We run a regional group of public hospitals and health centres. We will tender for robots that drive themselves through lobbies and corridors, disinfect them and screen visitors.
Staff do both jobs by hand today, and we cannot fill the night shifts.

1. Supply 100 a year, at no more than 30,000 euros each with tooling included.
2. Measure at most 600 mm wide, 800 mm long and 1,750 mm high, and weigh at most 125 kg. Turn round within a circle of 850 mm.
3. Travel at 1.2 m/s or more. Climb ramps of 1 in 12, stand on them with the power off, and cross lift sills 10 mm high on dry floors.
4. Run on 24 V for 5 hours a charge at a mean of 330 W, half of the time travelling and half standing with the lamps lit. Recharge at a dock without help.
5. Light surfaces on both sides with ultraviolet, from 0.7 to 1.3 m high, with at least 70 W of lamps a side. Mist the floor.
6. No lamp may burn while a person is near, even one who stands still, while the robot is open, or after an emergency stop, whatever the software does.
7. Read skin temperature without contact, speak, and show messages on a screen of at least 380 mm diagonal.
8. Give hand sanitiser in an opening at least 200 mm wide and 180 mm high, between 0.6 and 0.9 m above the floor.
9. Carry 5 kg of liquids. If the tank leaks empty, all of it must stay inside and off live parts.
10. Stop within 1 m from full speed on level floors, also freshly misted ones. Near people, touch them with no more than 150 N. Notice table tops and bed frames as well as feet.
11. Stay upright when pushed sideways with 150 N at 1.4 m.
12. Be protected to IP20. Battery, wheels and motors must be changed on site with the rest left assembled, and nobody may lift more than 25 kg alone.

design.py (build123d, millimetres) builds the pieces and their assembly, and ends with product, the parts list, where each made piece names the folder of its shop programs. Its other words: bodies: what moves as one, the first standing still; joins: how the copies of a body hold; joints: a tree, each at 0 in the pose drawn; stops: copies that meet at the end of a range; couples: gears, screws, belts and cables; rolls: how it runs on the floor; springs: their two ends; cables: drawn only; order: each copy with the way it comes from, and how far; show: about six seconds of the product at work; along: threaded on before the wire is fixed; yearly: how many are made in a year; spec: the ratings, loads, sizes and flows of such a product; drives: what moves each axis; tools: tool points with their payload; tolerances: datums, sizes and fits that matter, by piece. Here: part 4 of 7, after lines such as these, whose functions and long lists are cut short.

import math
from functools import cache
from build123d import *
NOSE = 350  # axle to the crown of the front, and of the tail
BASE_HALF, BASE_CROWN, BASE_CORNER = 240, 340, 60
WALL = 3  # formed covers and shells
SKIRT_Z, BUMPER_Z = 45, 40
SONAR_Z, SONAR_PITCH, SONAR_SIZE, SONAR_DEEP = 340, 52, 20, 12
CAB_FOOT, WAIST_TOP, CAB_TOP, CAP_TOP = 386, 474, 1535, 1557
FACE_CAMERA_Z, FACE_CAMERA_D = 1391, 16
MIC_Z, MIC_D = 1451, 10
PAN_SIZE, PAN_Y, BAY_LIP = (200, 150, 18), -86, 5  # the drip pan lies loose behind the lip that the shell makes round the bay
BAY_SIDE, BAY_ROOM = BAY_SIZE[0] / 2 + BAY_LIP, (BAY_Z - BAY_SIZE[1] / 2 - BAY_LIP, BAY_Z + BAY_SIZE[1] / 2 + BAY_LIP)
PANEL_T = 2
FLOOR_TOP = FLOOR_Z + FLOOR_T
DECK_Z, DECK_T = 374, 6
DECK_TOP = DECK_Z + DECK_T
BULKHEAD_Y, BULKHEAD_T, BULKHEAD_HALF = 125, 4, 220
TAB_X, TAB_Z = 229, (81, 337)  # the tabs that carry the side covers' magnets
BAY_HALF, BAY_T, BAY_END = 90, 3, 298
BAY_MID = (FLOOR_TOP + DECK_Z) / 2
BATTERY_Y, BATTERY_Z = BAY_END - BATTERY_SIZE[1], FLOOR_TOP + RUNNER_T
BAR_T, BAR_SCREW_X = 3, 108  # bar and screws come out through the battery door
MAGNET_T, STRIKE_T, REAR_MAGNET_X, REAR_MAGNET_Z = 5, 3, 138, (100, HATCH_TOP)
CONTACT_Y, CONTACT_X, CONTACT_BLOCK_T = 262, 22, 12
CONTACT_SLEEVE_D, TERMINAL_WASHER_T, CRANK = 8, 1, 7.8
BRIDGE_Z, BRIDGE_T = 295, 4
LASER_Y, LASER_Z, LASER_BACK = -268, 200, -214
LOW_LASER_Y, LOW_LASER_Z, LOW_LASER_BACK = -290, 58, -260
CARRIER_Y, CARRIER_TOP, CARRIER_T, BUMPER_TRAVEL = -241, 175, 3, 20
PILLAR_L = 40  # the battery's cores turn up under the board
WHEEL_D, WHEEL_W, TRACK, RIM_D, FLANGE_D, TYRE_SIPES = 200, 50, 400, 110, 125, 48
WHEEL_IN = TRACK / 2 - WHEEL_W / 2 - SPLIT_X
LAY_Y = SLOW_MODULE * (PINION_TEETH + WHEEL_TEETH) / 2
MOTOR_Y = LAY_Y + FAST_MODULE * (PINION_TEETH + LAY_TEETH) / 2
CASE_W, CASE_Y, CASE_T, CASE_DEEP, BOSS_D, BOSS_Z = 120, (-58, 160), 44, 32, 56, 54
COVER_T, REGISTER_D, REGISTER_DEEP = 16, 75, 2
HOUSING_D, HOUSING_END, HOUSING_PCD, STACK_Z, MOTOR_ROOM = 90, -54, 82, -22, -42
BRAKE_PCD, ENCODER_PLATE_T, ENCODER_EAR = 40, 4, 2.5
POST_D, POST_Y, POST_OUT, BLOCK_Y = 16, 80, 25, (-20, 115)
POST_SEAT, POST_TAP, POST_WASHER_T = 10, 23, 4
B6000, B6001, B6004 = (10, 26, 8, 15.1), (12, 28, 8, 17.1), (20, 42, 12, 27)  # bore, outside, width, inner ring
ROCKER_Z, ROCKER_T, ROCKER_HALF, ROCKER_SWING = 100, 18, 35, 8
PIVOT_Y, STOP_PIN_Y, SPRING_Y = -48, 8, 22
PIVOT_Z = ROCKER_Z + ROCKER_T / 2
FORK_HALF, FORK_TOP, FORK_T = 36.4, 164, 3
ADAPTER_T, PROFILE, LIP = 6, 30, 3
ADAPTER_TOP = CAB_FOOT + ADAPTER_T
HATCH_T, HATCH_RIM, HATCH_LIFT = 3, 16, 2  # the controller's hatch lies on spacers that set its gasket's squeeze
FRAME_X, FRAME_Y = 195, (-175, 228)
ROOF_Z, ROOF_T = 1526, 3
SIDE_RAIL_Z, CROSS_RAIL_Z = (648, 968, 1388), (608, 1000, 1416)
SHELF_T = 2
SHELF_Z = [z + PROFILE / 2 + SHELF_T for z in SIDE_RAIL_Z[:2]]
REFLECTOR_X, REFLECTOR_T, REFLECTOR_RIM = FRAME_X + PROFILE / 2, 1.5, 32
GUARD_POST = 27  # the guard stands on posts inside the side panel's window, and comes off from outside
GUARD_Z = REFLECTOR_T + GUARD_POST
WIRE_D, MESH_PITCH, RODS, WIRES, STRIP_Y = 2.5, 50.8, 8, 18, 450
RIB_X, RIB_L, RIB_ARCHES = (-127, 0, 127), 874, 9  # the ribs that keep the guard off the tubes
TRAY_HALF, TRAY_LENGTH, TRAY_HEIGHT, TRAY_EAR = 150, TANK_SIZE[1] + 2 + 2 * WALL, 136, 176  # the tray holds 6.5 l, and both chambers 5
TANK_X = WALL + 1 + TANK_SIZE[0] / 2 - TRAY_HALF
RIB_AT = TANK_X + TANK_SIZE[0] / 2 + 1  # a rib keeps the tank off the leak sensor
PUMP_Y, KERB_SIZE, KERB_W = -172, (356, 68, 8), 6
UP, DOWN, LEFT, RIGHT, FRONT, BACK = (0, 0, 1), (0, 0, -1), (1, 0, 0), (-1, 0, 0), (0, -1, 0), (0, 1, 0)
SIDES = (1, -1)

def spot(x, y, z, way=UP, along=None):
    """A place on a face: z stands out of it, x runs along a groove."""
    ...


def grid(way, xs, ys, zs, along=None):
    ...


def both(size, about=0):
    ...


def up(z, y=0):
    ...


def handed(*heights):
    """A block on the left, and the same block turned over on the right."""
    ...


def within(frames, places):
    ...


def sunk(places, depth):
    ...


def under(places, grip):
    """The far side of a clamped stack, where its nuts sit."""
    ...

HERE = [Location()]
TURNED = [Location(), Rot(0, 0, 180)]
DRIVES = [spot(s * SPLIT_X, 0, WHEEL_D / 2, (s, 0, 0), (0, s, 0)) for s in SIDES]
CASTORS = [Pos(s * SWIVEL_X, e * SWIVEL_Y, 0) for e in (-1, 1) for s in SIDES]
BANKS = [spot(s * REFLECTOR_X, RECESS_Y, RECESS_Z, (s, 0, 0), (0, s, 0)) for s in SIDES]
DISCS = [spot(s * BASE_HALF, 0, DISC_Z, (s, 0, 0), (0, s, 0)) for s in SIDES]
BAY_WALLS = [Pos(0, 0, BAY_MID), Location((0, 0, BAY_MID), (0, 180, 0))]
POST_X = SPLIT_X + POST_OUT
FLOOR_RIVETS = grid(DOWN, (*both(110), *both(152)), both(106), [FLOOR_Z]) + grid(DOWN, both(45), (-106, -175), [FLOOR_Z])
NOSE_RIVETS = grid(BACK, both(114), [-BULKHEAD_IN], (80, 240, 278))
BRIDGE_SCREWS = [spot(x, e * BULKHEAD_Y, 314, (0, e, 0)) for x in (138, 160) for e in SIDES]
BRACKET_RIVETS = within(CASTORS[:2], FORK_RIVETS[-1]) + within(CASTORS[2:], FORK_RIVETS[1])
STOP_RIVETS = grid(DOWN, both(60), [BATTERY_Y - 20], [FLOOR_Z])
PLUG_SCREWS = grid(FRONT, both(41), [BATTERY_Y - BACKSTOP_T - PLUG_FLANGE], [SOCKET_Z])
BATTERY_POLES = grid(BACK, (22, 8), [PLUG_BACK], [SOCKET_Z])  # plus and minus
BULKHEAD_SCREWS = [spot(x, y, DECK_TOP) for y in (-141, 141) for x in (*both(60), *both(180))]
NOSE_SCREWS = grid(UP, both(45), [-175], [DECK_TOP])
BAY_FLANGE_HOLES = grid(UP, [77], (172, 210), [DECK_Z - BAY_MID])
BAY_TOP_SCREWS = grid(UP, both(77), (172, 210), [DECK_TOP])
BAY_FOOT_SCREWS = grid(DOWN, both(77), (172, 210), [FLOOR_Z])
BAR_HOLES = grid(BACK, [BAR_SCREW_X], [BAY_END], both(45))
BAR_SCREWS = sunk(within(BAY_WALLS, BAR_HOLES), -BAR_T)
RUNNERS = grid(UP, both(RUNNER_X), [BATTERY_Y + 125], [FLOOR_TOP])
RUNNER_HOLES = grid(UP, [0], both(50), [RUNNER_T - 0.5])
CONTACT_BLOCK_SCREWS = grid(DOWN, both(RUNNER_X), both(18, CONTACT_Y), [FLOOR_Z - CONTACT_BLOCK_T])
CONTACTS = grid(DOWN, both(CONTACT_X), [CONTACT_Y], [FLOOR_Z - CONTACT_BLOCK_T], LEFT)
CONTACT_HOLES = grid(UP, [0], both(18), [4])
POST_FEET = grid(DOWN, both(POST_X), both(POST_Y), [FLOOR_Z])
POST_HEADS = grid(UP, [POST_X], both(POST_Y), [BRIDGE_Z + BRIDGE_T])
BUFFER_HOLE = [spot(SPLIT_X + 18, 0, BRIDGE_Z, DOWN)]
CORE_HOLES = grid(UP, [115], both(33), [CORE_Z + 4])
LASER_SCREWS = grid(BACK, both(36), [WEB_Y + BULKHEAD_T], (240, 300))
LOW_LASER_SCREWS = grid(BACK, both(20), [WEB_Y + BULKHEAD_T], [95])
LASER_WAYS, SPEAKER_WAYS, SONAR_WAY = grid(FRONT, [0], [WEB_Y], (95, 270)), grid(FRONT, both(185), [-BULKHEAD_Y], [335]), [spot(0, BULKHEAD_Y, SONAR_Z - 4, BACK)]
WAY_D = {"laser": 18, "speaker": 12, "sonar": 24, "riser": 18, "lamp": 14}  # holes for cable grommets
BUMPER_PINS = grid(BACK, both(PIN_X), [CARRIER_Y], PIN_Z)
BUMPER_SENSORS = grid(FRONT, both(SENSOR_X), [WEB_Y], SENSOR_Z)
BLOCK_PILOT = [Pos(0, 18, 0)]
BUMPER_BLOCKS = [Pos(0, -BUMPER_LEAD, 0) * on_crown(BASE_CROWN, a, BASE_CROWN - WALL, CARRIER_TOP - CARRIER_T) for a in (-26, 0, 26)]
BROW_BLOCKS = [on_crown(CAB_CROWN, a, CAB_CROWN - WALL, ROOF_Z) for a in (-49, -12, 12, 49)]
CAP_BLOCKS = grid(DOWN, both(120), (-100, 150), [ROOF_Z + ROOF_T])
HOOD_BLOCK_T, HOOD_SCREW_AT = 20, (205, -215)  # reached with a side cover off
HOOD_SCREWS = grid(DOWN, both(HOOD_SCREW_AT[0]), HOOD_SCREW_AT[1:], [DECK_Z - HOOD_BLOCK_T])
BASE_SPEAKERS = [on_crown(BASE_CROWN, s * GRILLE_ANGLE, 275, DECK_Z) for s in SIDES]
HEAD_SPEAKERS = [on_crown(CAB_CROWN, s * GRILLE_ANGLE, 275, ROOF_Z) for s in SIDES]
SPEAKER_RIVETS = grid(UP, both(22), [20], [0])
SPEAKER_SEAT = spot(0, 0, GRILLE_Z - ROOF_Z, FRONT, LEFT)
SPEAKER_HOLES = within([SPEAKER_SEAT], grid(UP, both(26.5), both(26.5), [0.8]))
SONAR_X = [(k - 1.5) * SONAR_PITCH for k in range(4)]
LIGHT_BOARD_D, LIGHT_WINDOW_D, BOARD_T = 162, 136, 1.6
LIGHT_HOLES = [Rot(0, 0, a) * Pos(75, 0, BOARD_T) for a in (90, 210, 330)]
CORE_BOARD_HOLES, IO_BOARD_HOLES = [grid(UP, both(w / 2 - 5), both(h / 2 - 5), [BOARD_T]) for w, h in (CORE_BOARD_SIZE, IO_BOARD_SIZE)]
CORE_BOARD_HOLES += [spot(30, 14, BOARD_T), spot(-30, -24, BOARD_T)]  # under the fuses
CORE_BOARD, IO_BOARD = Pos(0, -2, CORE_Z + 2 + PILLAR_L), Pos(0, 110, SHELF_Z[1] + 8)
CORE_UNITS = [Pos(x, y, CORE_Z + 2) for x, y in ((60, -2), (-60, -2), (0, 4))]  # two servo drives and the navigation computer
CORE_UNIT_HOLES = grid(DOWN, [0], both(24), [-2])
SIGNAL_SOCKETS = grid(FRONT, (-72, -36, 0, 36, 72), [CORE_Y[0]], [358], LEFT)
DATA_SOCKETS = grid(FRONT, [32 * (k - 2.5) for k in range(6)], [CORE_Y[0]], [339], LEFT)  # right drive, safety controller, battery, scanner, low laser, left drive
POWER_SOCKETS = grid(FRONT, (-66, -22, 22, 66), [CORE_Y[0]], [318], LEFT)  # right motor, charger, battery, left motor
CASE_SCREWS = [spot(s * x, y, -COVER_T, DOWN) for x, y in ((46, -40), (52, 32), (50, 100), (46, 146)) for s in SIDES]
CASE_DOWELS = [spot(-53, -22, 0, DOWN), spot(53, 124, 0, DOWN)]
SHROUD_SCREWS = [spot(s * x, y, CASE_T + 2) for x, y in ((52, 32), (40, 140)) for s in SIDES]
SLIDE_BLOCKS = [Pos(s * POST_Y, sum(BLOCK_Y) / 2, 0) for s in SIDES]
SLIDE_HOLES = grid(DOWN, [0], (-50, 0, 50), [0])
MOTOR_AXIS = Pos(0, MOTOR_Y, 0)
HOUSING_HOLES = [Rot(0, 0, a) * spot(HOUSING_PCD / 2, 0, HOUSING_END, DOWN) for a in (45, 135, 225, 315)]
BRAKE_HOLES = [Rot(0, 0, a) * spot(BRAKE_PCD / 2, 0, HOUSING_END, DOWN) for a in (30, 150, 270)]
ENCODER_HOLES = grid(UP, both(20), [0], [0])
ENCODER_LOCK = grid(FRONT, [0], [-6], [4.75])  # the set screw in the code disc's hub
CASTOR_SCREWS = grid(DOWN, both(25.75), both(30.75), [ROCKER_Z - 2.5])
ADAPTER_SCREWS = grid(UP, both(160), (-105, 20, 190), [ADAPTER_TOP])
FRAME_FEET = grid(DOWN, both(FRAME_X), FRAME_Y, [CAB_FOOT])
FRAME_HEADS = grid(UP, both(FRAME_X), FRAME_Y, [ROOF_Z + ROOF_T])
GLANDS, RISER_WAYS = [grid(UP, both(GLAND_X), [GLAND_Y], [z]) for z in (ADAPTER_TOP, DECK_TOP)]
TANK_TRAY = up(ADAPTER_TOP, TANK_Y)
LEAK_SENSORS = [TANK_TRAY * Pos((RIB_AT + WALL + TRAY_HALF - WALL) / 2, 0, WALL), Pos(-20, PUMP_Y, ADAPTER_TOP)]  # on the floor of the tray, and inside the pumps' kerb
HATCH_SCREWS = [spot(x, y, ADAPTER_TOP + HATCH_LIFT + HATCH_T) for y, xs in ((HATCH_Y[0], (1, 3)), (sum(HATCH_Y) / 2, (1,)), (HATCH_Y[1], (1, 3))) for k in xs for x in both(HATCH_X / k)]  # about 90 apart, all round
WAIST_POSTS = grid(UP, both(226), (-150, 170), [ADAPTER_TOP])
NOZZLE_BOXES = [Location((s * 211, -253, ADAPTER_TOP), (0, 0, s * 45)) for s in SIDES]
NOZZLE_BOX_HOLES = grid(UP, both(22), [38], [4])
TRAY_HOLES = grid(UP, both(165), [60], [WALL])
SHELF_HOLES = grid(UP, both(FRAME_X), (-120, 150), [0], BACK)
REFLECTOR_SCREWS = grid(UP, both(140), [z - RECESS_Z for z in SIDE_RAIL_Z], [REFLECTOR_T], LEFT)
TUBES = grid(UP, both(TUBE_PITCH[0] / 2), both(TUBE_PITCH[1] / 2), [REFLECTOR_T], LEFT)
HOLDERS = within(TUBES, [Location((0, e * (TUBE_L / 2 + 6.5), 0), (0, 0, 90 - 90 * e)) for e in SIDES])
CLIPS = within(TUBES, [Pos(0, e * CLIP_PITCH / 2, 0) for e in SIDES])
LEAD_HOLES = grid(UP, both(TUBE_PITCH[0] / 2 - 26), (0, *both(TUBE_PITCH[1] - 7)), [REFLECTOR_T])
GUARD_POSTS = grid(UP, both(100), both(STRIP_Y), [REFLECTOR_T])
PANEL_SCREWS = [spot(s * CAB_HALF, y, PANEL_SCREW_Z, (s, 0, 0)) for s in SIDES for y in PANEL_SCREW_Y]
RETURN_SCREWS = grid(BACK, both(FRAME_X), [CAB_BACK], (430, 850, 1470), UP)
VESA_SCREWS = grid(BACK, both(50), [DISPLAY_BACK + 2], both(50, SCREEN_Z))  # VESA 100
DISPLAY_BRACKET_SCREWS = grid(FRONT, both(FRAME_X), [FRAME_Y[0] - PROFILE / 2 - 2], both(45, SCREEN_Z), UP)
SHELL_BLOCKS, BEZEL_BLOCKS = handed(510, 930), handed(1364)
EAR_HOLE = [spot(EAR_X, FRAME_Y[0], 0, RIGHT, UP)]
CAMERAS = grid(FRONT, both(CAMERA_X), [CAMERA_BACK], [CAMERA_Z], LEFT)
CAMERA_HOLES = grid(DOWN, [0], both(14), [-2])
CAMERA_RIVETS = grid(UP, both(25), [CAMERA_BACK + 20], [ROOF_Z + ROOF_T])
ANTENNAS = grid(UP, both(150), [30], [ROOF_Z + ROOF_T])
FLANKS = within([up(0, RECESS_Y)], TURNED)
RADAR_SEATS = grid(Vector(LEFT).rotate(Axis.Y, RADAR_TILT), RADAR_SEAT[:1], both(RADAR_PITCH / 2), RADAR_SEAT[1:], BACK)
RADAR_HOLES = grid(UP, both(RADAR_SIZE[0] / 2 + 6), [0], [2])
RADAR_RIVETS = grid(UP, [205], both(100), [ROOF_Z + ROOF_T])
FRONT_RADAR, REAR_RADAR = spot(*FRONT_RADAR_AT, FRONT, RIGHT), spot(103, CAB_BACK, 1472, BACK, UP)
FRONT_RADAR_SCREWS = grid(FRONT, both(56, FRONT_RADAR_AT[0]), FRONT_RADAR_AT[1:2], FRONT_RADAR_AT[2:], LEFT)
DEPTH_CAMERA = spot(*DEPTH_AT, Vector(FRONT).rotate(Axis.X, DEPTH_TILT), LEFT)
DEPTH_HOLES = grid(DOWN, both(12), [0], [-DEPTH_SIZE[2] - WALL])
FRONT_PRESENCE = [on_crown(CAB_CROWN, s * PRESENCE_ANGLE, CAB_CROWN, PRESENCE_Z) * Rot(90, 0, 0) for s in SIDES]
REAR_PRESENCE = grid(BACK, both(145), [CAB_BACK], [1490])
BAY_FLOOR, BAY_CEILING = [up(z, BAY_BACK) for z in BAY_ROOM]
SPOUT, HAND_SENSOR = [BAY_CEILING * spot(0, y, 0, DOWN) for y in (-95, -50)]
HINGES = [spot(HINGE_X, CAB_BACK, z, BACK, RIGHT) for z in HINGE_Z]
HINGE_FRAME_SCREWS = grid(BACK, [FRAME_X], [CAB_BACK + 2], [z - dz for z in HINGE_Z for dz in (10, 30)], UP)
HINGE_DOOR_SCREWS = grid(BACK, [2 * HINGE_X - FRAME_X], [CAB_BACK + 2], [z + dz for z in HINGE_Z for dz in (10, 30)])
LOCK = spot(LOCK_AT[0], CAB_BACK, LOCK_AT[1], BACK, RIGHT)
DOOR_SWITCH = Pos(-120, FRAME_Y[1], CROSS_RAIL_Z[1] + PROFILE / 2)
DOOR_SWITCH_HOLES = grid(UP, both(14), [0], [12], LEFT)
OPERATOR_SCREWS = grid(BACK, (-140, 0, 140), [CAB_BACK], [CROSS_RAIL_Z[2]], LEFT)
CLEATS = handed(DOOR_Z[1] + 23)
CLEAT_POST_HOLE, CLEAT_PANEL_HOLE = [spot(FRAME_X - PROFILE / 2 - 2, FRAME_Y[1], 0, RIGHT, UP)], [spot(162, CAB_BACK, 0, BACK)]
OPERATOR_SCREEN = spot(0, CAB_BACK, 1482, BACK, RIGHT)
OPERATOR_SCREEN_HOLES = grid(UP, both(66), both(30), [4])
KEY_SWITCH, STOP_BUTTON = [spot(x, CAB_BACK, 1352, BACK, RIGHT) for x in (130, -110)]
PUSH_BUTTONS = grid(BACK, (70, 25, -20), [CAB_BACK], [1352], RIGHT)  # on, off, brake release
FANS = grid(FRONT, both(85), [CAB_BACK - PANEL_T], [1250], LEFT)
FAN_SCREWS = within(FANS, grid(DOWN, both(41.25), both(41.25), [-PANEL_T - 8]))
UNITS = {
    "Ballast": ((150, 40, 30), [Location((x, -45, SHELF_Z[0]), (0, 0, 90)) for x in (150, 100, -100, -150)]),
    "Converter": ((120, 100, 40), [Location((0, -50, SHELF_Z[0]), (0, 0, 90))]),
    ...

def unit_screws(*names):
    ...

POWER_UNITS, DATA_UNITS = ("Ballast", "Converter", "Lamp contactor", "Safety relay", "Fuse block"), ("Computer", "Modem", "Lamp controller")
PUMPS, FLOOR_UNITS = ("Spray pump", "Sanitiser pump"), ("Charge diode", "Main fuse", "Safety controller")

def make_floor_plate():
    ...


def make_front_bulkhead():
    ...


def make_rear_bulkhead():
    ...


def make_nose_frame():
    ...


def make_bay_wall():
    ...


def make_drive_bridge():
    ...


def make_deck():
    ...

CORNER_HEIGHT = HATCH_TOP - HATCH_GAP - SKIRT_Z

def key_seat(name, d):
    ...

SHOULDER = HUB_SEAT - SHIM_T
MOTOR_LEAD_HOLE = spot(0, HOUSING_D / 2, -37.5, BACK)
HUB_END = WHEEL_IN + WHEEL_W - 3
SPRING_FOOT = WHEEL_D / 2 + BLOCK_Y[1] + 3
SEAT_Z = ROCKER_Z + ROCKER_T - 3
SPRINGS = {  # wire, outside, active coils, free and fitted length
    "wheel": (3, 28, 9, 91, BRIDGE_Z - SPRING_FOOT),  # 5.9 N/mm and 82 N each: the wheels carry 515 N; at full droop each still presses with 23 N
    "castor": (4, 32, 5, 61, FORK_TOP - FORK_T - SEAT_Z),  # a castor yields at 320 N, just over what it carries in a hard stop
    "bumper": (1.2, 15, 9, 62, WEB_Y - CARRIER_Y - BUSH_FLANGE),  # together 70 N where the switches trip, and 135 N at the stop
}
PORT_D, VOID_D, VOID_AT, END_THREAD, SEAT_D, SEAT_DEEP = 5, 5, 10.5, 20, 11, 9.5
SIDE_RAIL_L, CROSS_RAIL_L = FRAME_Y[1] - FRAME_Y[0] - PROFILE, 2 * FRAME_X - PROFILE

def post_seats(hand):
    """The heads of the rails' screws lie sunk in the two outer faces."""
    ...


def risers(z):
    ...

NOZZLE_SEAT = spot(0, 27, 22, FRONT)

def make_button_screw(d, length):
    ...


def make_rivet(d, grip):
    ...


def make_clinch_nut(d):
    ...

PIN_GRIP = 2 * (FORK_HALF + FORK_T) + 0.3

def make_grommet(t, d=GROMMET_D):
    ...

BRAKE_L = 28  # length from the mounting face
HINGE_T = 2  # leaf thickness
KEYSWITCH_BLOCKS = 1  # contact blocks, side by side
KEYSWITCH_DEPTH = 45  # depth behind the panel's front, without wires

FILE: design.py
def make_keyswitch_contacts():
    deep = KEYSWITCH_DEPTH - 20
    with BuildPart() as block:
        with Locations((0, 0, -16)):
            Box(30, 34, 8)  # carrier, clamped on the barrel
        with Locations((0, 0, -14)):
            Cylinder(11, 4, mode=Mode.SUBTRACT)
        with Locations((0, 9.75, -14.6)):
            Box(3, 3, 2.8)
        with Locations((0, 0, -20 - deep / 2)):
            with GridLocations(20, 1, KEYSWITCH_BLOCKS, 1):
                Box(9.8, 40, deep)
        with Locations((0, 0, -KEYSWITCH_DEPTH)):
            with GridLocations(20, 30, KEYSWITCH_BLOCKS, 2):
                Cylinder(3.3, 8, mode=Mode.SUBTRACT)
        with Locations((0, 0, -KEYSWITCH_DEPTH + 3)):
            with GridLocations(20, 30, KEYSWITCH_BLOCKS, 2):
                Cylinder(2.9, 2)  # terminal screws
                with Locations((0, 0, -1)):
                    Box(5, 0.8, 1.2, mode=Mode.SUBTRACT)
        with Locations((0, 0, -KEYSWITCH_DEPTH + 8)):
            with GridLocations(20, 40, KEYSWITCH_BLOCKS, 2):
                Box(5, 8, 4, mode=Mode.SUBTRACT)  # wire entries
    return block.part


BUTTON_BARREL = 19  # barrel thread, major diameter
BUTTON_HEAD = 22  # head diameter
BUTTON_HEAD_H = 2  # head height
BUTTON_BUTTON = 14.5  # button diameter
BUTTON_RAISE = 0.3  # how far the button stands above the head
BUTTON_TRAVEL = 2.5  # button travel
BUTTON_THREAD_L = 16  # threaded length behind the panel's front
BUTTON_DEPTH = 30  # depth behind the panel's front, without the tabs
BUTTON_TABS = [[-4.75, 0], [0, 0], [4.75, 0]]  # tabs' places, x and y
BUTTON_TAB_L = 7  # tab length
BUTTON_NUT = 22  # nut across flats
BUTTON_PANEL = 2  # panel thickness for which the nut is drawn
BUTTON_RING = []  # diameter of the light ring, on lit sizes


def make_button_body():
    with BuildPart() as body:
        with Locations((0, 0, BUTTON_HEAD_H / 2)):
            Cylinder(BUTTON_HEAD / 2, BUTTON_HEAD_H)
        chamfer(body.edges().sort_by(Axis.Z)[-1], 0.8)
        with Locations((0, 0, -BUTTON_THREAD_L / 2)):
            Cylinder(BUTTON_BARREL / 2, BUTTON_THREAD_L)
        with Locations((0, 0, -BUTTON_DEPTH / 2)):
            Cylinder(BUTTON_BARREL / 2 - 1, BUTTON_DEPTH)  # plastic switch block
        with Locations(*[(x, y, -BUTTON_DEPTH - BUTTON_TAB_L / 2) for x, y in BUTTON_TABS]):
            Box(0.5, 2.2 if BUTTON_BARREL < 14 else 2.8, BUTTON_TAB_L)
        with Locations(*[Location((x, y, -BUTTON_DEPTH - BUTTON_TAB_L + 2), (0, 90, 0)) for x, y in BUTTON_TABS]):
            Cylinder(0.6, 1, mode=Mode.SUBTRACT)
        for ring in BUTTON_RING:  # light ring round the button
            with Locations((0, 0, BUTTON_HEAD_H)):
                Cylinder(ring / 2, 0.5, mode=Mode.SUBTRACT)
        with Locations((0, 0, BUTTON_HEAD_H - 2.6 - BUTTON_TRAVEL)):
            Cylinder(BUTTON_BUTTON / 2 + 0.1, 9, align=(Align.CENTER, Align.CENTER, Align.MIN), mode=Mode.SUBTRACT)
    return body.part


def make_button_button():
    with BuildPart() as button:
        with Locations((0, 0, BUTTON_HEAD_H - 2.5)):
            Cylinder(BUTTON_BUTTON / 2, 2.5 + BUTTON_RAISE, align=(Align.CENTER, Align.CENTER, Align.MIN))
        fillet(button.edges().sort_by(Axis.Z)[-1], 0.25)
    return button.part


def make_button_nut():
    with BuildPart() as nut:
        with BuildSketch(Plane.XY.offset(-BUTTON_PANEL)):
            RegularPolygon(BUTTON_NUT / 2, 6, major_radius=False)
            Circle(BUTTON_BARREL / 2 + 0.04, mode=Mode.SUBTRACT)
        extrude(amount=-3)
    return nut.part


FAN_S = 92  # side of the square frame
FAN_T = 25  # depth of the frame
FAN_P = 82.5  # pitch of the four screw holes
FAN_HOLE = 4.3  # screw hole
FAN_FL = 4  # thickness of each of the two flanges
FAN_BORE = 88.2  # air duct's inner diameter
FAN_HUB = 37  # rotor hub's diameter
FAN_BLADES = 7  # blades
FAN_ARMS = 4  # struts that hold the motor
FAN_ARM = 3  # depth of the struts
FAN_WIRE = 1.4  # lead's outer diameter


def make_fan_frame():
    with BuildPart() as frame:
        with BuildSketch(Plane.XY, Plane.XY.offset(FAN_T - FAN_FL)):
            RectangleRounded(FAN_S, FAN_S, (FAN_S - FAN_P) * 0.42)
        extrude(amount=FAN_FL)
        with Locations((0, 0, FAN_T / 2)):
            Cylinder(FAN_S / 2 - 0.2, FAN_T)
            Cylinder(FAN_BORE / 2, FAN_T, mode=Mode.SUBTRACT)
        with Locations((0, 0, FAN_ARM / 2)):
            Cylinder(FAN_HUB / 2, FAN_ARM)  # motor's base, with the circuit board inside
        reach = (FAN_BORE + 1 - FAN_HUB) / 2 + 1
        for k in range(FAN_ARMS):
            with Locations(Location((0, 0, 0), (0, 0, 360 / FAN_ARMS * k - 90)) * Location((FAN_HUB / 2 - 1 + reach / 2, 0, FAN_ARM / 2))):
                Box(reach, 2 * FAN_WIRE + 1.4, FAN_ARM)
        with Locations(*[(x, y, FAN_T / 2) for x in (-FAN_P / 2, FAN_P / 2) for y in (-FAN_P / 2, FAN_P / 2)]):
            Cylinder(4, FAN_T)  # corner ribs, which bear the screws
            Cylinder(FAN_HOLE / 2, FAN_T, mode=Mode.SUBTRACT)
        with Locations((0, -FAN_HUB / 2 + 1 - FAN_S / 2, FAN_WIRE / 2)):
            Box(2 * FAN_WIRE + 0.1, FAN_S, FAN_WIRE + 0.1, mode=Mode.SUBTRACT)  # the leads' channel, out through the flange
    return frame.part


def make_fan_rotor():
    low, high = FAN_ARM + 0.4, FAN_T - 0.5
    tall, tip = high - low - 0.8, FAN_BORE / 2 - 0.012 * FAN_S - 0.1
    with BuildPart() as blade:
        for r, lean in ((FAN_HUB / 2 - 0.6, 48), (tip + 2, 28)):
            c, s = math.cos(math.radians(lean)), math.sin(math.radians(lean))
            half = tall / s / 2 * 0.94
            with BuildSketch(Plane((r, 0, (low + high) / 2), (0, c, s), (1, 0, 0))):
                with BuildLine():
                    ThreePointArc((-half, 0), (0, half * 0.14 + 0.5 + FAN_S / 150), (half, 0))
                    ThreePointArc((half, 0), (0, half * 0.14), (-half, 0))
                make_face()
        loft()
        with Locations((0, 0, (low + high) / 2)):
            Cylinder(tip, high - low, mode=Mode.INTERSECT)
    with BuildPart() as rotor:
        with Locations((0, 0, (low + high) / 2)):
            Cylinder(FAN_HUB / 2, high - low)
        fillet(rotor.edges().group_by(Axis.Z)[-1], FAN_HUB * 0.04)
        for k in range(FAN_BLADES):
            add(blade.part.rotate(Axis.Z, 360 / FAN_BLADES * k))
    return rotor.part


def make_fan_leads():
    start, end = -FAN_HUB / 2 + 0.9, -FAN_S / 2 - 12  # the first 12 mm of about 300
    with BuildPart() as leads:
        with Locations(*[Location((x, (start + end) / 2, FAN_WIRE / 2), (90, 0, 0)) for x in (-FAN_WIRE / 2, FAN_WIRE / 2)]):
            Cylinder(FAN_WIRE / 2 - 0.02, start - end)
    return leads.part


SPEAKER_W = 66  # frame's width, both ways
SPEAKER_DEEP = 33  # depth behind the flange
SPEAKER_CUT = 61  # cut-out
SPEAKER_PITCH = 53  # between the screw holes, both ways
SPEAKER_HOLE = 3.6  # screw hole
SPEAKER_TRAY = 19  # basket depth
SPEAKER_MAG = 45  # magnet diameter
SPEAKER_MAG_T = 8  # magnet thickness
SPEAKER_MAG_ID = 22  # magnet's hole
SPEAKER_PLATE = 3  # thickness of each steel plate at the magnet


def make_speaker_frame():
    a, b = SPEAKER_CUT / 2 - 1.5, min(SPEAKER_MAG / 2 + 3, SPEAKER_CUT / 2 - 2)
    with BuildPart() as frame:
        with BuildSketch(Plane.XZ):  # 0.8 mm sheet, pressed to a bowl
            with BuildLine():
                Polyline((0, -SPEAKER_TRAY), (b, -SPEAKER_TRAY), (a + 0.9, 0), (a + 0.9, 0.8), (a, 0.8), (b - 0.9, -SPEAKER_TRAY + 0.8), (0, -SPEAKER_TRAY + 0.8), close=True)
            make_face()
        revolve(axis=Axis.Z)
        with PolarLocations((a + b) / 2, 4):
            with Locations((0, 0, -SPEAKER_TRAY * 0.48)):
                Box(12, SPEAKER_CUT * 0.42, SPEAKER_TRAY * 0.5, mode=Mode.SUBTRACT)  # windows behind the cone
        with BuildSketch():
            with BuildSketch(mode=Mode.PRIVATE) as rounds:
                Circle(SPEAKER_W / 2)
                with GridLocations(SPEAKER_PITCH, SPEAKER_PITCH, 2, 2):
                    Circle(SPEAKER_HOLE)
            make_hull(rounds.sketch.edges())
            Circle(a, mode=Mode.SUBTRACT)
            with GridLocations(SPEAKER_PITCH, SPEAKER_PITCH, 2, 2):
                Circle(SPEAKER_HOLE / 2, mode=Mode.SUBTRACT)
        extrude(amount=0.8)
        with Locations((0, 0, -SPEAKER_TRAY), (0, 0, -SPEAKER_TRAY - SPEAKER_PLATE - SPEAKER_MAG_T)):
            Cylinder(SPEAKER_MAG / 2 - 1, SPEAKER_PLATE, align=(Align.CENTER, Align.CENTER, Align.MAX))
        with Locations((0, 0, -SPEAKER_TRAY)):
            Cylinder(SPEAKER_MAG_ID / 2 - 2, SPEAKER_DEEP - SPEAKER_TRAY, align=(Align.CENTER, Align.CENTER, Align.MAX))  # the pole
    return frame.part


def make_speaker_magnet():
    with BuildPart() as magnet:
        with Locations((0, 0, -SPEAKER_TRAY - SPEAKER_PLATE)):
            Cylinder(SPEAKER_MAG / 2, SPEAKER_MAG_T, align=(Align.CENTER, Align.CENTER, Align.MAX))
            Cylinder(SPEAKER_MAG_ID / 2, SPEAKER_MAG_T, align=(Align.CENTER, Align.CENTER, Align.MAX), mode=Mode.SUBTRACT)
        chamfer(magnet.edges().filter_by(GeomType.CIRCLE), 0.5)
    return magnet.part


def make_speaker_cone():
    a, c, low, roll = SPEAKER_CUT / 2 - 1.5, SPEAKER_MAG_ID / 2 - 1.4, -SPEAKER_TRAY + 2.5, 0.08 * SPEAKER_W
    with BuildPart() as cone:
        with BuildSketch(Plane.XZ):  # edge, half-round roll, cone and dust cap: one curve drawn twice, 0.4 mm apart
            with BuildLine():
                for z in (0.8, 1.2):
                    Line((a + 1.5, z), (a - 0.5, z))
                    ThreePointArc((a - 0.5, z), (a - 0.5 - roll / 2, z + 0.35 * roll), (a - 0.5 - roll, z))
                    Line((a - 0.5 - roll, z), (c, low + z))
                    ThreePointArc((c, low + z), (c / 2, low + z + 0.26 * c), (0, low + z + 0.35 * c))
                Line((a + 1.5, 0.8), (a + 1.5, 1.2))
                Line((0, low + 0.35 * c + 0.8), (0, low + 0.35 * c + 1.2))
            make_face()
        revolve(axis=Axis.Z)
        with BuildSketch(Plane.XY.offset(0.8)):  # the card ring that holds the edge down
            Circle(SPEAKER_W / 2 - 0.5)
            Circle(a + 0.5, mode=Mode.SUBTRACT)
            with GridLocations(SPEAKER_PITCH, SPEAKER_PITCH, 2, 2):
                Circle(SPEAKER_HOLE, mode=Mode.SUBTRACT)
        extrude(amount=1.2)
    return cone.part


def make_speaker_terminals():
    inner = SPEAKER_MAG / 2 - 0.9
    long = min(SPEAKER_CUT / 2 - 0.8, SPEAKER_MAG / 2 + 8) - inner  # so that the tags pass the cut-out
    with BuildPart() as terminals:
        with Locations((0, -inner, -SPEAKER_TRAY)):
            Box(10, 2.8, 1, align=(Align.CENTER, Align.MAX, Align.MAX))  # fibre board under the bowl's floor
        with Locations((-3, -inner, -SPEAKER_TRAY - 1), (3, -inner, -SPEAKER_TRAY - 1)):
            Box(2.4, long, 0.5, align=(Align.CENTER, Align.MAX, Align.MAX))
    return terminals.part


# ---------------------------------------------------------------- Assembly
def in_drives(*places):
    return within(DRIVES, places)


def in_castors(*places):
    return within(CASTORS, places)


KEYED = Rot(0, 0, 90)  # keys and first teeth point up
WHEEL_AXIS, LAY_AXIS, PINION_AXIS = KEYED, up(0, LAY_Y) * KEYED, MOTOR_AXIS * KEYED
STATORS = in_drives(up(STACK_Z, MOTOR_Y) * Rot(0, 0, -90) * Rot(180, 0, 0))
BRAKES = in_drives(up(HOUSING_END, MOTOR_Y) * Rot(180, 0, 0))
ENCODER_PLATE_Z = HOUSING_END - BRAKE_L - ENCODER_PLATE_T
ENCODERS = in_drives(up(ENCODER_PLATE_Z, MOTOR_Y) * Rot(0, 180, 0))
POSTS = [Pos(s * POST_X, y, 0) for s in SIDES for y in both(POST_Y)]
SWIVELS = [Location(castor.position + (0, 0, ROCKER_Z), (0, 0, -90)) for castor in CASTORS]  # all four trail to the rear
CONTACT_STUDS = under(within(CONTACTS, CONTACT_HOLES), 4 + CONTACT_BLOCK_T)  # pad, sleeve, washer and terminal are clamped metal to metal, past the plastic block
SIDE_MAGNETS = [spot(s * TAB_X, y, z, (s, 0, 0)) for s in SIDES for y in both(144) for z in TAB_Z]
REAR_MAGNETS = [spot(s * REAR_MAGNET_X, BAY_END, z, BACK) for z in REAR_MAGNET_Z for s in SIDES]
HATCH_MAGNETS = grid(BACK, [0], [BAY_END + BAR_T], both(45, BAY_MID))
LIGHT_BOARDS = sunk(DISCS, WALL + BOARD_T)
SPEAKER_FRAMES = BASE_SPEAKERS + HEAD_SPEAKERS
SPEAKERS = within(SPEAKER_FRAMES, [SPEAKER_SEAT])
EAR_SCREWS = within(SHELL_BLOCKS + BEZEL_BLOCKS, EAR_HOLE)
SHELF_SCREWS = within([up(z) for z in SHELF_Z], SHELF_HOLES)
DOOR_SWITCH_SCREWS = within([DOOR_SWITCH], DOOR_SWITCH_HOLES)
NOZZLES = within(NOZZLE_BOXES, [NOZZLE_SEAT]) + [SPOUT]
CORNER_POSTS = {hand: [Pos(hand * FRAME_X, FRAME_Y[0], ADAPTER_TOP), Location((-hand * FRAME_X, FRAME_Y[1], ADAPTER_TOP), (0, 0, 180))] for hand in SIDES}
POST_SEATS = [sunk(within(CORNER_POSTS[hand][end : end + 1], post_seats(hand)), SEAT_DEEP) for end in (0, 1) for hand in SIDES]
SIDE_SEATS, CROSS_SEATS = [[seat for seats in POST_SEATS for seat in seats[k : k + 3]] for k in (0, 3)]

AT = {
    # Chassis
    "Floor plate": HERE,
    "Front bulkhead": HERE,
    "Rear bulkhead": HERE,
    "Bulkhead nut": under(BULKHEAD_SCREWS, DECK_T + BULKHEAD_T),
    "Nose frame": HERE,
    "Nose nut": under(NOSE_SCREWS, DECK_T + BULKHEAD_T),
    "Floor rivet": FLOOR_RIVETS,
    "Nose rivet": NOSE_RIVETS,
    "Bay wall": BAY_WALLS,
    "Bay wall nut": within(BAY_WALLS, under(BAY_FLANGE_HOLES + BAR_HOLES, BAY_T) + sunk(BAY_FLANGE_HOLES, DECK_Z - FLOOR_TOP - BAY_T)),
    "Bay wall screw": BAY_FOOT_SCREWS,
    "Drive bridge": TURNED,

    "Bridge nut": under(within(TURNED, CORE_HOLES), 4 + BRIDGE_T),
    "Bridge end nut": under(within(TURNED, BRIDGE_SCREWS), BULKHEAD_T + BRIDGE_T),
    "Bridge screw, thread lock": within(TURNED, BRIDGE_SCREWS),
    "Deck": HERE,
    "Deck nut": under(ADAPTER_SCREWS, ADAPTER_TOP - DECK_Z),
    "Deck screw": BULKHEAD_SCREWS + NOSE_SCREWS + BAY_TOP_SCREWS,
    "Laser grommet": LASER_WAYS,
    "Speaker grommet": SPEAKER_WAYS,
    "Sonar grommet": SONAR_WAY,
    "Riser grommet": RISER_WAYS,
    # Battery and charging
    "Battery runner": RUNNERS,
    "Runner screw": within(RUNNERS, RUNNER_HOLES),
    "Battery stop": HERE,
    "Battery stop rivet": STOP_RIVETS,
    "Battery": [up(BATTERY_Z, BATTERY_Y)],
    "Battery plug": HERE,
    "Battery plug contact": BATTERY_POLES,
    "Battery plug screw, thread lock": PLUG_SCREWS,
    "Battery bar": HERE,
    "Battery bar screw, thread lock": BAR_SCREWS,
    "Contact block": HERE,
    "Contact block screw, thread lock": CONTACT_BLOCK_SCREWS,
    "Charge contact": CONTACTS,
    "Contact screw": within(CONTACTS, CONTACT_HOLES),
    "Contact sleeve": sunk(CONTACT_STUDS[::2], CONTACT_BLOCK_T),
    "Terminal washer": CONTACT_STUDS[::2],
    "Ring terminal": sunk(CONTACT_STUDS[::2], -TERMINAL_WASHER_T),
    "Contact nut": sunk(CONTACT_STUDS[::2], -TERMINAL_WASHER_T - 0.8) + CONTACT_STUDS[1::2],
    "Charge diode": UNITS["Charge diode"][1],
    "Diode screw, thread lock": unit_screws("Charge diode"),
    "Main fuse": UNITS["Main fuse"][1],
    "Fuse screw, thread lock": unit_screws("Main fuse"),
    "Safety controller": UNITS["Safety controller"][1],
    "Safety controller screw, thread lock": unit_screws("Safety controller"),
    # Lasers and bumper
    "Safety laser scanner": [up(LASER_Z, LASER_Y)],
    "Laser spacer": under(LASER_SCREWS, BULKHEAD_T),
    "Laser screw": LASER_SCREWS,
    "Low laser": [up(LOW_LASER_Z, LOW_LASER_Y)],
    "Low laser spacer": under(LOW_LASER_SCREWS, BULKHEAD_T),
    "Low laser screw": LOW_LASER_SCREWS,
    "Bumper bush": sunk(BUMPER_PINS, -SPRINGS["bumper"][4]),
    "Bumper sensor": BUMPER_SENSORS,
    "Sensor front nut": BUMPER_SENSORS,
    "Sensor rear nut": under(BUMPER_SENSORS, BULKHEAD_T),
    "Bumper pin": BUMPER_PINS,
    "Bumper pin nut": under(BUMPER_PINS, CARRIER_T),
    "Bumper spring": BUMPER_PINS,
    "Bumper carrier": HERE,
    "Bumper": HERE,
    "Bumper block": BUMPER_BLOCKS,
    "Bumper screw": sunk(within(BUMPER_BLOCKS, BLOCK_PILOT), -CARRIER_T),
    # Drive units
    "Gear cover": DRIVES,
    "Gear case": DRIVES,
    "Case dowel": in_drives(*sunk(CASE_DOWELS, 8)),
    "Case screw": in_drives(*CASE_SCREWS),
    "Wheel shaft": in_drives(WHEEL_AXIS),
    "Wheel gear": in_drives(WHEEL_AXIS),
    "Wheel gear key": in_drives(WHEEL_AXIS * key_seat("gear", 20)),
    "Inboard wheel bearing inner ring": in_drives(up(-B6004[2])),
    "Inboard wheel bearing outer ring": in_drives(up(-B6004[2])),
    "Outboard wheel bearing inner ring": in_drives(up(CASE_DEEP)),
    "Outboard wheel bearing outer ring": in_drives(up(CASE_DEEP)),
    "Shaft seal": in_drives(spot(0, 0, BOSS_Z, DOWN)),
    "Lay shaft": in_drives(LAY_AXIS),
    "Lay gear": in_drives(LAY_AXIS),
    "Lay gear key": in_drives(LAY_AXIS * key_seat("lay", 12)),
    "Inboard lay bearing inner ring": in_drives(up(-B6000[2], LAY_Y)),
    "Inboard lay bearing outer ring": in_drives(up(-B6000[2], LAY_Y)),
    "Outboard lay bearing inner ring": in_drives(up(CASE_DEEP, LAY_Y)),
    "Outboard lay bearing outer ring": in_drives(up(CASE_DEEP, LAY_Y)),
    "Motor shaft": in_drives(PINION_AXIS),
    "Rotor hub": in_drives(MOTOR_AXIS),
    "Front motor bearing inner ring": in_drives(up(REGISTER_DEEP - COVER_T, MOTOR_Y)),
    "Front motor bearing outer ring": in_drives(up(REGISTER_DEEP - COVER_T, MOTOR_Y)),
    "Rear motor bearing inner ring": in_drives(up(MOTOR_ROOM - B6000[2], MOTOR_Y)),
    "Rear motor bearing outer ring": in_drives(up(MOTOR_ROOM - B6000[2], MOTOR_Y)),
    "Motor housing": in_drives(MOTOR_AXIS),
    "Motor lead sleeve": in_drives(*sunk([MOTOR_AXIS * MOTOR_LEAD_HOLE], 10)),
    "Housing screw": in_drives(*within([MOTOR_AXIS], HOUSING_HOLES)),
    "Motor stator": STATORS,
    "Motor windings": STATORS,
    "Motor leads": STATORS,
    "Motor rotor": STATORS,
    "Brake body": BRAKES,
    "Brake armature": BRAKES,
    "Brake leads": BRAKES,
    "Brake disc": in_drives(up(HOUSING_END, MOTOR_Y) * Rot(0, 180, 0)),
    "Brake key": in_drives(PINION_AXIS * key_seat("brake", 6)),
    "Encoder plate": in_drives(up(ENCODER_PLATE_Z, MOTOR_Y)),
    "Brake screw, thread lock": in_drives(*sunk(within([MOTOR_AXIS], BRAKE_HOLES), ENCODER_PLATE_Z - HOUSING_END)),
    "Encoder": ENCODERS,
    "Encoder disc": ENCODERS,
    "Encoder set screw": within(ENCODERS, ENCODER_LOCK),
    "Encoder screw": sunk(within(ENCODERS, ENCODER_HOLES), -ENCODER_EAR),
    "Slide block": in_drives(*SLIDE_BLOCKS),
    "Slide bush": in_drives(*[spot(s * POST_Y, y, POST_OUT, way) for s in SIDES for y, way in zip(BLOCK_Y, (FRONT, BACK))]),
    "Slide screw": in_drives(*sunk(within(SLIDE_BLOCKS, SLIDE_HOLES), -COVER_T)),
    "Drive shroud": DRIVES,
    "Shroud screw, thread lock": in_drives(*SHROUD_SCREWS),
    "Wheel shim": in_drives(up(SHOULDER)),
    "Wheel hub": in_drives(WHEEL_AXIS),
    "Wheel key": in_drives(WHEEL_AXIS * key_seat("wheel", 17)),
    "Tyre": in_drives(up(WHEEL_IN)),
    "Wheel disc": in_drives(up(HUB_END)),
    "Wheel screw, thread lock": in_drives(up(WHEEL_IN + WHEEL_W)),
    # Wheel suspension
    "Guide post": within(POSTS, [up(FLOOR_TOP)]),
    "Post washer": POST_FEET + within(TURNED, POST_HEADS),
    "Post foot screw, thread lock": sunk(POST_FEET, -POST_WASHER_T),
    "Post head screw, thread lock": sunk(within(TURNED, POST_HEADS), -POST_WASHER_T),
    "Droop buffer": within(POSTS, [up(FLOOR_TOP)]),
    "Wheel spring": within(POSTS, [up(SPRING_FOOT)]),
    "Bump buffer": within(TURNED, BUFFER_HOLE),
    "Bump buffer nut": under(within(TURNED, BUFFER_HOLE), BRIDGE_T),
    # Castor units
    "Castor bracket": CASTORS[2:],
    "Front castor bracket": CASTORS[:2],
    "Bracket rivet": BRACKET_RIVETS,
    "Castor rocker": CASTORS,
    "Rocker bush": in_castors(*[spot(s * ROCKER_HALF, PIVOT_Y, PIVOT_Z, (s, 0, 0)) for s in SIDES]),
    "Rocker pin": in_castors(spot(FORK_HALF + FORK_T, PIVOT_Y, PIVOT_Z, LEFT)),
    "Rocker clip": in_castors(spot(FORK_HALF + FORK_T - PIN_GRIP - 0.02, PIVOT_Y, PIVOT_Z, RIGHT, DOWN)),
    "Rocker stop pin": in_castors(spot(0, STOP_PIN_Y, PIVOT_Z, LEFT, UP)),
    "Castor spring": in_castors(up(SEAT_Z, SPRING_Y)),
    "Spring spigot": in_castors(spot(0, SPRING_Y, FORK_TOP - FORK_T, DOWN)),
    "Spigot screw, thread lock": in_castors(up(FORK_TOP, SPRING_Y)),
    "Castor plate": SWIVELS,
    "Castor fork": SWIVELS,
    "Castor wheel": SWIVELS,
    "Castor screw, thread lock": in_castors(*CASTOR_SCREWS),
    # Controller
    "Controller tray": HERE,
    "Controller cover": HERE,
    "Controller screw, thread lock": within(TURNED, CORE_HOLES),
    "Servo drive": CORE_UNITS[:2],
    "Navigation computer": CORE_UNITS[2:],
    "Module screw, thread lock": within(CORE_UNITS, CORE_UNIT_HOLES),
    "Board pillar": sunk(within([CORE_BOARD], CORE_BOARD_HOLES), PILLAR_L + BOARD_T),
    "Pillar screw, thread lock": under(within([CORE_BOARD], CORE_BOARD_HOLES), 2 + PILLAR_L + BOARD_T),
    "Distribution board": [CORE_BOARD],
    "Distribution board screw": within([CORE_BOARD], CORE_BOARD_HOLES),
    "Signal socket": SIGNAL_SOCKETS,
    "Data socket": DATA_SOCKETS,
    "Power socket": POWER_SOCKETS,
    # Loudspeakers, two in the platform and two in the head
    "Speaker bracket": SPEAKER_FRAMES,
    "Deck rivet": sunk(within(BASE_SPEAKERS, SPEAKER_RIVETS), -DECK_T),
    "Speaker frame": SPEAKERS,
    "Speaker magnet": SPEAKERS,
    "Speaker cone": SPEAKERS,
    "Speaker terminals": SPEAKERS,
    "Speaker screw": within(SPEAKER_FRAMES, SPEAKER_HOLES),
    # Covers of the platform
    "Front cover": HERE,
    "Front cover block": handed(DECK_Z - HOOD_BLOCK_T / 2),
    "Front cover screw": HOOD_SCREWS,
    "Left cover": HERE,
    "Right cover": HERE,
    "Light board": LIGHT_BOARDS,
    "Light board insert": under(within(LIGHT_BOARDS, LIGHT_HOLES), 0),
    "Light board screw": under(within(LIGHT_BOARDS, LIGHT_HOLES), BOARD_T),
    "Light diffuser": DISCS,
    "Rear cover": HERE,
    "Rear corner": handed(SKIRT_Z + CORNER_HEIGHT / 2),
    "Rear cover block": handed(*REAR_MAGNET_Z),
    "Sonar": [spot(x, NOSE - BASE_CROWN + math.sqrt((BASE_CROWN - SONAR_DEEP) ** 2 - x**2) + 1, SONAR_Z, BACK, LEFT) for x in SONAR_X],
    "Battery door": HERE,
    "Battery door block": [up(place.position.Z) for place in HATCH_MAGNETS],
    "Side magnet": SIDE_MAGNETS,
    "Side strike": sunk(SIDE_MAGNETS, -MAGNET_T),
    "Rear magnet": REAR_MAGNETS,
    "Rear strike": sunk(REAR_MAGNETS, -MAGNET_T),
    "Hatch magnet": HATCH_MAGNETS,
    "Hatch strike": sunk(HATCH_MAGNETS, -MAGNET_T),
    # Cabinet frame
    "Adapter spacer": sunk(ADAPTER_SCREWS, ADAPTER_TOP - DECK_TOP),
    "Deck gasket": HERE,
    "Adapter plate": HERE,
    "Hatch gasket": HERE,
    "Hatch spacer": sunk(HATCH_SCREWS, HATCH_LIFT + HATCH_T),
    "Controller hatch": HERE,
    "Hatch screw, thread lock": HATCH_SCREWS,
    "Adapter screw": ADAPTER_SCREWS,
    "Riser gland": GLANDS,
    "Post A": CORNER_POSTS[1],
    "Post B": CORNER_POSTS[-1],
    "Frame foot screw": FRAME_FEET,
    "Side rail": grid(BACK, both(FRAME_X), [FRAME_Y[0] + PROFILE / 2], SIDE_RAIL_Z, LEFT),
    "Cross rail": grid(LEFT, [-CROSS_RAIL_L / 2], FRAME_Y, CROSS_RAIL_Z, UP),
    "Side rail screw": SIDE_SEATS,
    "Cross rail screw": CROSS_SEATS,
    "Front post nut": sunk(DISPLAY_BRACKET_SCREWS, 2 + LIP) + sunk(EAR_SCREWS, 12 + LIP),
    "Rear post nut": sunk(RETURN_SCREWS, PANEL_T + LIP) + sunk(HINGE_FRAME_SCREWS, PANEL_T + HINGE_T + LIP),
    "Side rail nut": sunk(SHELF_SCREWS, SHELF_T + LIP) + sunk(within(BANKS, REFLECTOR_SCREWS), REFLECTOR_T + LIP),
    "Cross rail nut": sunk(OPERATOR_SCREWS, PANEL_T + LIP) + sunk(DOOR_SWITCH_SCREWS, 12 + LIP),
    "Roof plate": HERE,
    "Roof nut": under(PANEL_SCREWS, PANEL_T + ROOF_T),
    "Roof screw, thread lock": FRAME_HEADS,
    # Shelves and electronics
    "Power shelf": HERE,
    "Data shelf": HERE,
    "Shelf screw, thread lock": SHELF_SCREWS,
    "Shelf grommet": risers(SHELF_Z[0]) + risers(SHELF_Z[1]),
    "Ballast": UNITS["Ballast"][1],
    "Converter": UNITS["Converter"][1],
    "Lamp contactor": UNITS["Lamp contactor"][1],
    "Safety relay": UNITS["Safety relay"][1],
    "Fuse block": UNITS["Fuse block"][1],
    "Computer": UNITS["Computer"][1],
    "Modem": UNITS["Modem"][1],
    "Lamp controller": UNITS["Lamp controller"][1],
    "Spray pump": UNITS["Spray pump"][1],
    "Sanitiser pump": UNITS["Sanitiser pump"][1],
    "Power shelf nut": under(unit_screws(*POWER_UNITS), 2 + SHELF_T),
    "Data shelf nut": under(unit_screws(*DATA_UNITS), 2 + SHELF_T),
    "Power unit screw, thread lock": unit_screws(*POWER_UNITS),
    "Data unit screw, thread lock": unit_screws(*DATA_UNITS),
    "Pump screw, thread lock": unit_screws(*PUMPS),
    "Shelf standoff": sunk(within([IO_BOARD], IO_BOARD_HOLES), 10 + BOARD_T),
    "IO board": [IO_BOARD],
    "IO board screw": within([IO_BOARD], IO_BOARD_HOLES),
    # Liquid system
    "Tank tray": [TANK_TRAY],
    "Tray cheek": [TANK_TRAY * Pos(x, 0, 0) for x in (TRAY_HALF - WALL, -TRAY_HALF)],
    "Tray rib": [TANK_TRAY * Pos(RIB_AT, 0, 0)],
    "Tank": [TANK_TRAY * Pos(TANK_X, 0, WALL)],
    "Pump kerb": [up(ADAPTER_TOP, PUMP_Y)],
    "Leak sensor": LEAK_SENSORS,
    "Tray thumb screw": within([TANK_TRAY], TRAY_HOLES),
    "Nozzle box": NOZZLE_BOXES,
    "Nozzle box screw": within(NOZZLE_BOXES, NOZZLE_BOX_HOLES),
    "Nozzle": NOZZLES[:2],
    "Spout": [SPOUT],
    "Nozzle nut": under(NOZZLES, WALL),
    # Head
    "Display bracket": HERE,
    "Display bracket screw, thread lock": DISPLAY_BRACKET_SCREWS,
    "Face display": HERE,
    "Display glass": HERE,
    "Display screw": VESA_SCREWS,
    "Camera bracket": HERE,
    "Roof rivet": sunk(within(HEAD_SPEAKERS, SPEAKER_RIVETS), -ROOF_T) + CAMERA_RIVETS + within(FLANKS, RADAR_RIVETS),
    "Thermal camera": CAMERAS[:1],
    "Colour camera": CAMERAS[1:],
    "Camera screw": within(CAMERAS, CAMERA_HOLES),
    "Antenna": ANTENNAS,
    "Antenna nut": under(ANTENNAS, ROOF_T),
    "Radar bracket": FLANKS,
    "Flank radar": within(FLANKS, RADAR_SEATS),
    "Radar screw": within(within(FLANKS, RADAR_SEATS), RADAR_HOLES),
    "Front radar plate": HERE,
    "Front rail nut": sunk(FRONT_RADAR_SCREWS, 2 + LIP),
    "Front radar plate screw, thread lock": FRONT_RADAR_SCREWS,
    "Front radar": [FRONT_RADAR],
    "Front radar screw": within([FRONT_RADAR], RADAR_HOLES),
    "Rear radar": [REAR_RADAR],
    "Rear radar screw": within([REAR_RADAR], RADAR_HOLES),
    # Skin of the cabinet
    "Front shell": HERE,
    "Shell block": SHELL_BLOCKS,
    "Bay liner": HERE,
    "Bay cheek": [Pos(x, 0, 0) for x in both(BAY_SIDE + WALL / 2)],
    "Drip pan": [BAY_FLOOR * up(0, PAN_Y)],
    "Drip tray": [BAY_FLOOR * up(WALL, PAN_Y)],
    "Hand sensor": [HAND_SENSOR],
    "Presence sensor": FRONT_PRESENCE + REAR_PRESENCE,
    "Presence sensor nut": under(FRONT_PRESENCE, WALL + 0.3) + under(REAR_PRESENCE, PANEL_T),
    "Hand sensor nut": under([HAND_SENSOR], WALL),
    "Face bezel": HERE,
    "Bezel block": BEZEL_BLOCKS,
    "Face window": HERE,
    "Face camera": [spot(0, WALL - NOSE + 0.2, FACE_CAMERA_Z, FRONT, LEFT)],
    "Depth camera holder": HERE,
    "Depth camera": [DEPTH_CAMERA],
    "Depth camera screw": within([DEPTH_CAMERA], DEPTH_HOLES),
    "Shell screw": EAR_SCREWS,
    "Brow": HERE,
    "Brow block": BROW_BLOCKS,
    "Brow screw": sunk(within(BROW_BLOCKS, BLOCK_PILOT), -ROOF_T),
    "Microphone": [spot(0, -NOSE, MIC_Z, FRONT)],
    "Top cap": HERE,
    "Cap block": CAP_BLOCKS,
    "Cap screw": sunk(CAP_BLOCKS, -ROOF_T),
    "Waist post": WAIST_POSTS,
    "Left waist panel": HERE,
    "Right waist panel": HERE,
    "Waist screw, thread lock": sunk(WAIST_POSTS, ADAPTER_TOP - WAIST_TOP),
    "Left side panel": HERE,
    "Right side panel": HERE,
    "Radar window": FLANKS,
    "Side panel screw, thread lock": PANEL_SCREWS,
    "Return screw, thread lock": RETURN_SCREWS,
    # Lamp banks
    "Reflector": BANKS,
    "Reflector nut": under(within(BANKS, GUARD_POSTS), REFLECTOR_T),
    "Reflector screw, thread lock": within(BANKS, REFLECTOR_SCREWS),
    "Lampholder": within(BANKS, HOLDERS),
    "Lamp grommet": within(BANKS, LEAD_HOLES),
    "Lampholder screw": under(within(BANKS, HOLDERS), REFLECTOR_T),
    "Tube clip": within(BANKS, CLIPS),
    "Clip screw": sunk(within(BANKS, CLIPS), -0.5),
    "UV tube": within(BANKS, TUBES),
    "Guard post, thread lock": within(BANKS, GUARD_POSTS),
    "Guard strip": within(BANKS, [up(GUARD_Z, y) for y in both(STRIP_Y)]),
    "Guard rib": within(BANKS, [Pos(x, 0, 0) for x in RIB_X]),
    "Guard mesh": within(BANKS, [up(GUARD_Z + 1.5)]),
    "Guard screw, thread lock": sunk(within(BANKS, GUARD_POSTS), -GUARD_POST - 1.5),
    # Operator panel
    "Operator panel": HERE,
    "Operator panel screw, thread lock": OPERATOR_SCREWS,
    "Panel cleat": CLEATS,
    "Cleat nut": under(within(CLEATS, CLEAT_PANEL_HOLE), PANEL_T + 2),
    "Cleat post nut": sunk(within(CLEATS, CLEAT_POST_HOLE), 2 + LIP),
    "Cleat screw, thread lock": within(CLEATS, CLEAT_POST_HOLE),
    "Panel foot screw, thread lock": within(CLEATS, CLEAT_PANEL_HOLE),
    "Status screen": [OPERATOR_SCREEN],
    "Status screen screw": within([OPERATOR_SCREEN], OPERATOR_SCREEN_HOLES),
    "Stop button body": [STOP_BUTTON],
    "Stop button head": [STOP_BUTTON],
    "Stop button nut": [STOP_BUTTON],
    "Stop button contacts": [STOP_BUTTON],
    "Key switch head": [KEY_SWITCH],
    "Key switch nut": [KEY_SWITCH],
    "Key switch lock": [KEY_SWITCH],
    "Key switch contacts": [KEY_SWITCH],
    "Push button body": PUSH_BUTTONS,
    "Push button cap": PUSH_BUTTONS,
    "Push button nut": PUSH_BUTTONS,
    "Fan frame": FANS,
    "Fan rotor": FANS,
    "Fan leads": FANS,
    "Fan filter": under(FANS, PANEL_T),
    "Fan guard": sunk(FANS, -FAN_T),
    "Fan screw": FAN_SCREWS,
    "Fan nut": under(FAN_SCREWS, 8 + PANEL_T + FAN_T + 1.6),
    # Service door
    "Service door": HERE,
    "Door nut": under(HINGE_DOOR_SCREWS, HINGE_T + PANEL_T),
    "Hinge packer": HINGES,
    "Hinge frame leaf": HINGES,
    "Hinge door leaf": HINGES,
    "Hinge ring": HINGES,
    "Hinge frame screw, thread lock": HINGE_FRAME_SCREWS,
    "Hinge door screw, thread lock": HINGE_DOOR_SCREWS,
    "Lock barrel": [LOCK],
    "Lock plug": [LOCK],
    "Lock cam": [LOCK],
    "Lock nut": [LOCK],
    "Door switch": [DOOR_SWITCH],
    "Door switch screw": DOOR_SWITCH_SCREWS,
    "Door magnet": [DOOR_SWITCH],
}

if __name__ == "__main__":
    assembly = Compound(children=[
        *[at * make_floor_plate() for at in AT["Floor plate"]],  # Floor plate
        *[at * make_front_bulkhead() for at in AT["Front bulkhead"]],  # Front bulkhead
        *[at * make_rear_bulkhead() for at in AT["Rear bulkhead"]],  # Rear bulkhead
        *[at * make_clinch_nut(5) for at in AT["Bulkhead nut"]],  # Bulkhead nut
        *[at * make_nose_frame() for at in AT["Nose frame"]],  # Nose frame
        *[at * make_clinch_nut(5) for at in AT["Nose nut"]],  # Nose nut
        *[at * make_rivet(4.8, 9) for at in AT["Floor rivet"]],  # Floor rivet
        *[at * make_rivet(4.8, 8) for at in AT["Nose rivet"]],  # Nose rivet
        *[at * make_bay_wall() for at in AT["Bay wall"]],  # Bay wall
        *[at * make_clinch_nut(5) for at in AT["Bay wall nut"]],  # Bay wall nut
        *[at * make_button_screw(5, 10) for at in AT["Bay wall screw"]],  # Bay wall screw
        *[at * make_drive_bridge() for at in AT["Drive bridge"]],  # Drive bridge
        *[at * make_clinch_nut(4) for at in AT["Bridge nut"]],  # Bridge nut
        *[at * make_clinch_nut(5) for at in AT["Bridge end nut"]],  # Bridge end nut
        *[at * make_button_screw(5, 12) for at in AT["Bridge screw, thread lock"]],  # Bridge screw, thread lock
        *[at * make_deck() for at in AT["Deck"]],  # Deck
        *[at * make_clinch_nut(6) for at in AT["Deck nut"]],  # Deck nut
        *[at * make_button_screw(5, 16) for at in AT["Deck screw"]],  # Deck screw
        *[at * make_grommet(BULKHEAD_T, WAY_D["laser"]) for at in AT["Laser grommet"]],  # Laser grommet
        *[at * make_grommet(BULKHEAD_T, WAY_D["speaker"]) for at in AT["Speaker grommet"]],  # Speaker grommet
        *[at * make_grommet(BULKHEAD_T, WAY_D["sonar"]) for at in AT["Sonar grommet"]],  # Sonar grommet
        *[at * make_grommet(DECK_T, WAY_D["riser"]) for at in AT["Riser grommet"]],  # Riser grommet
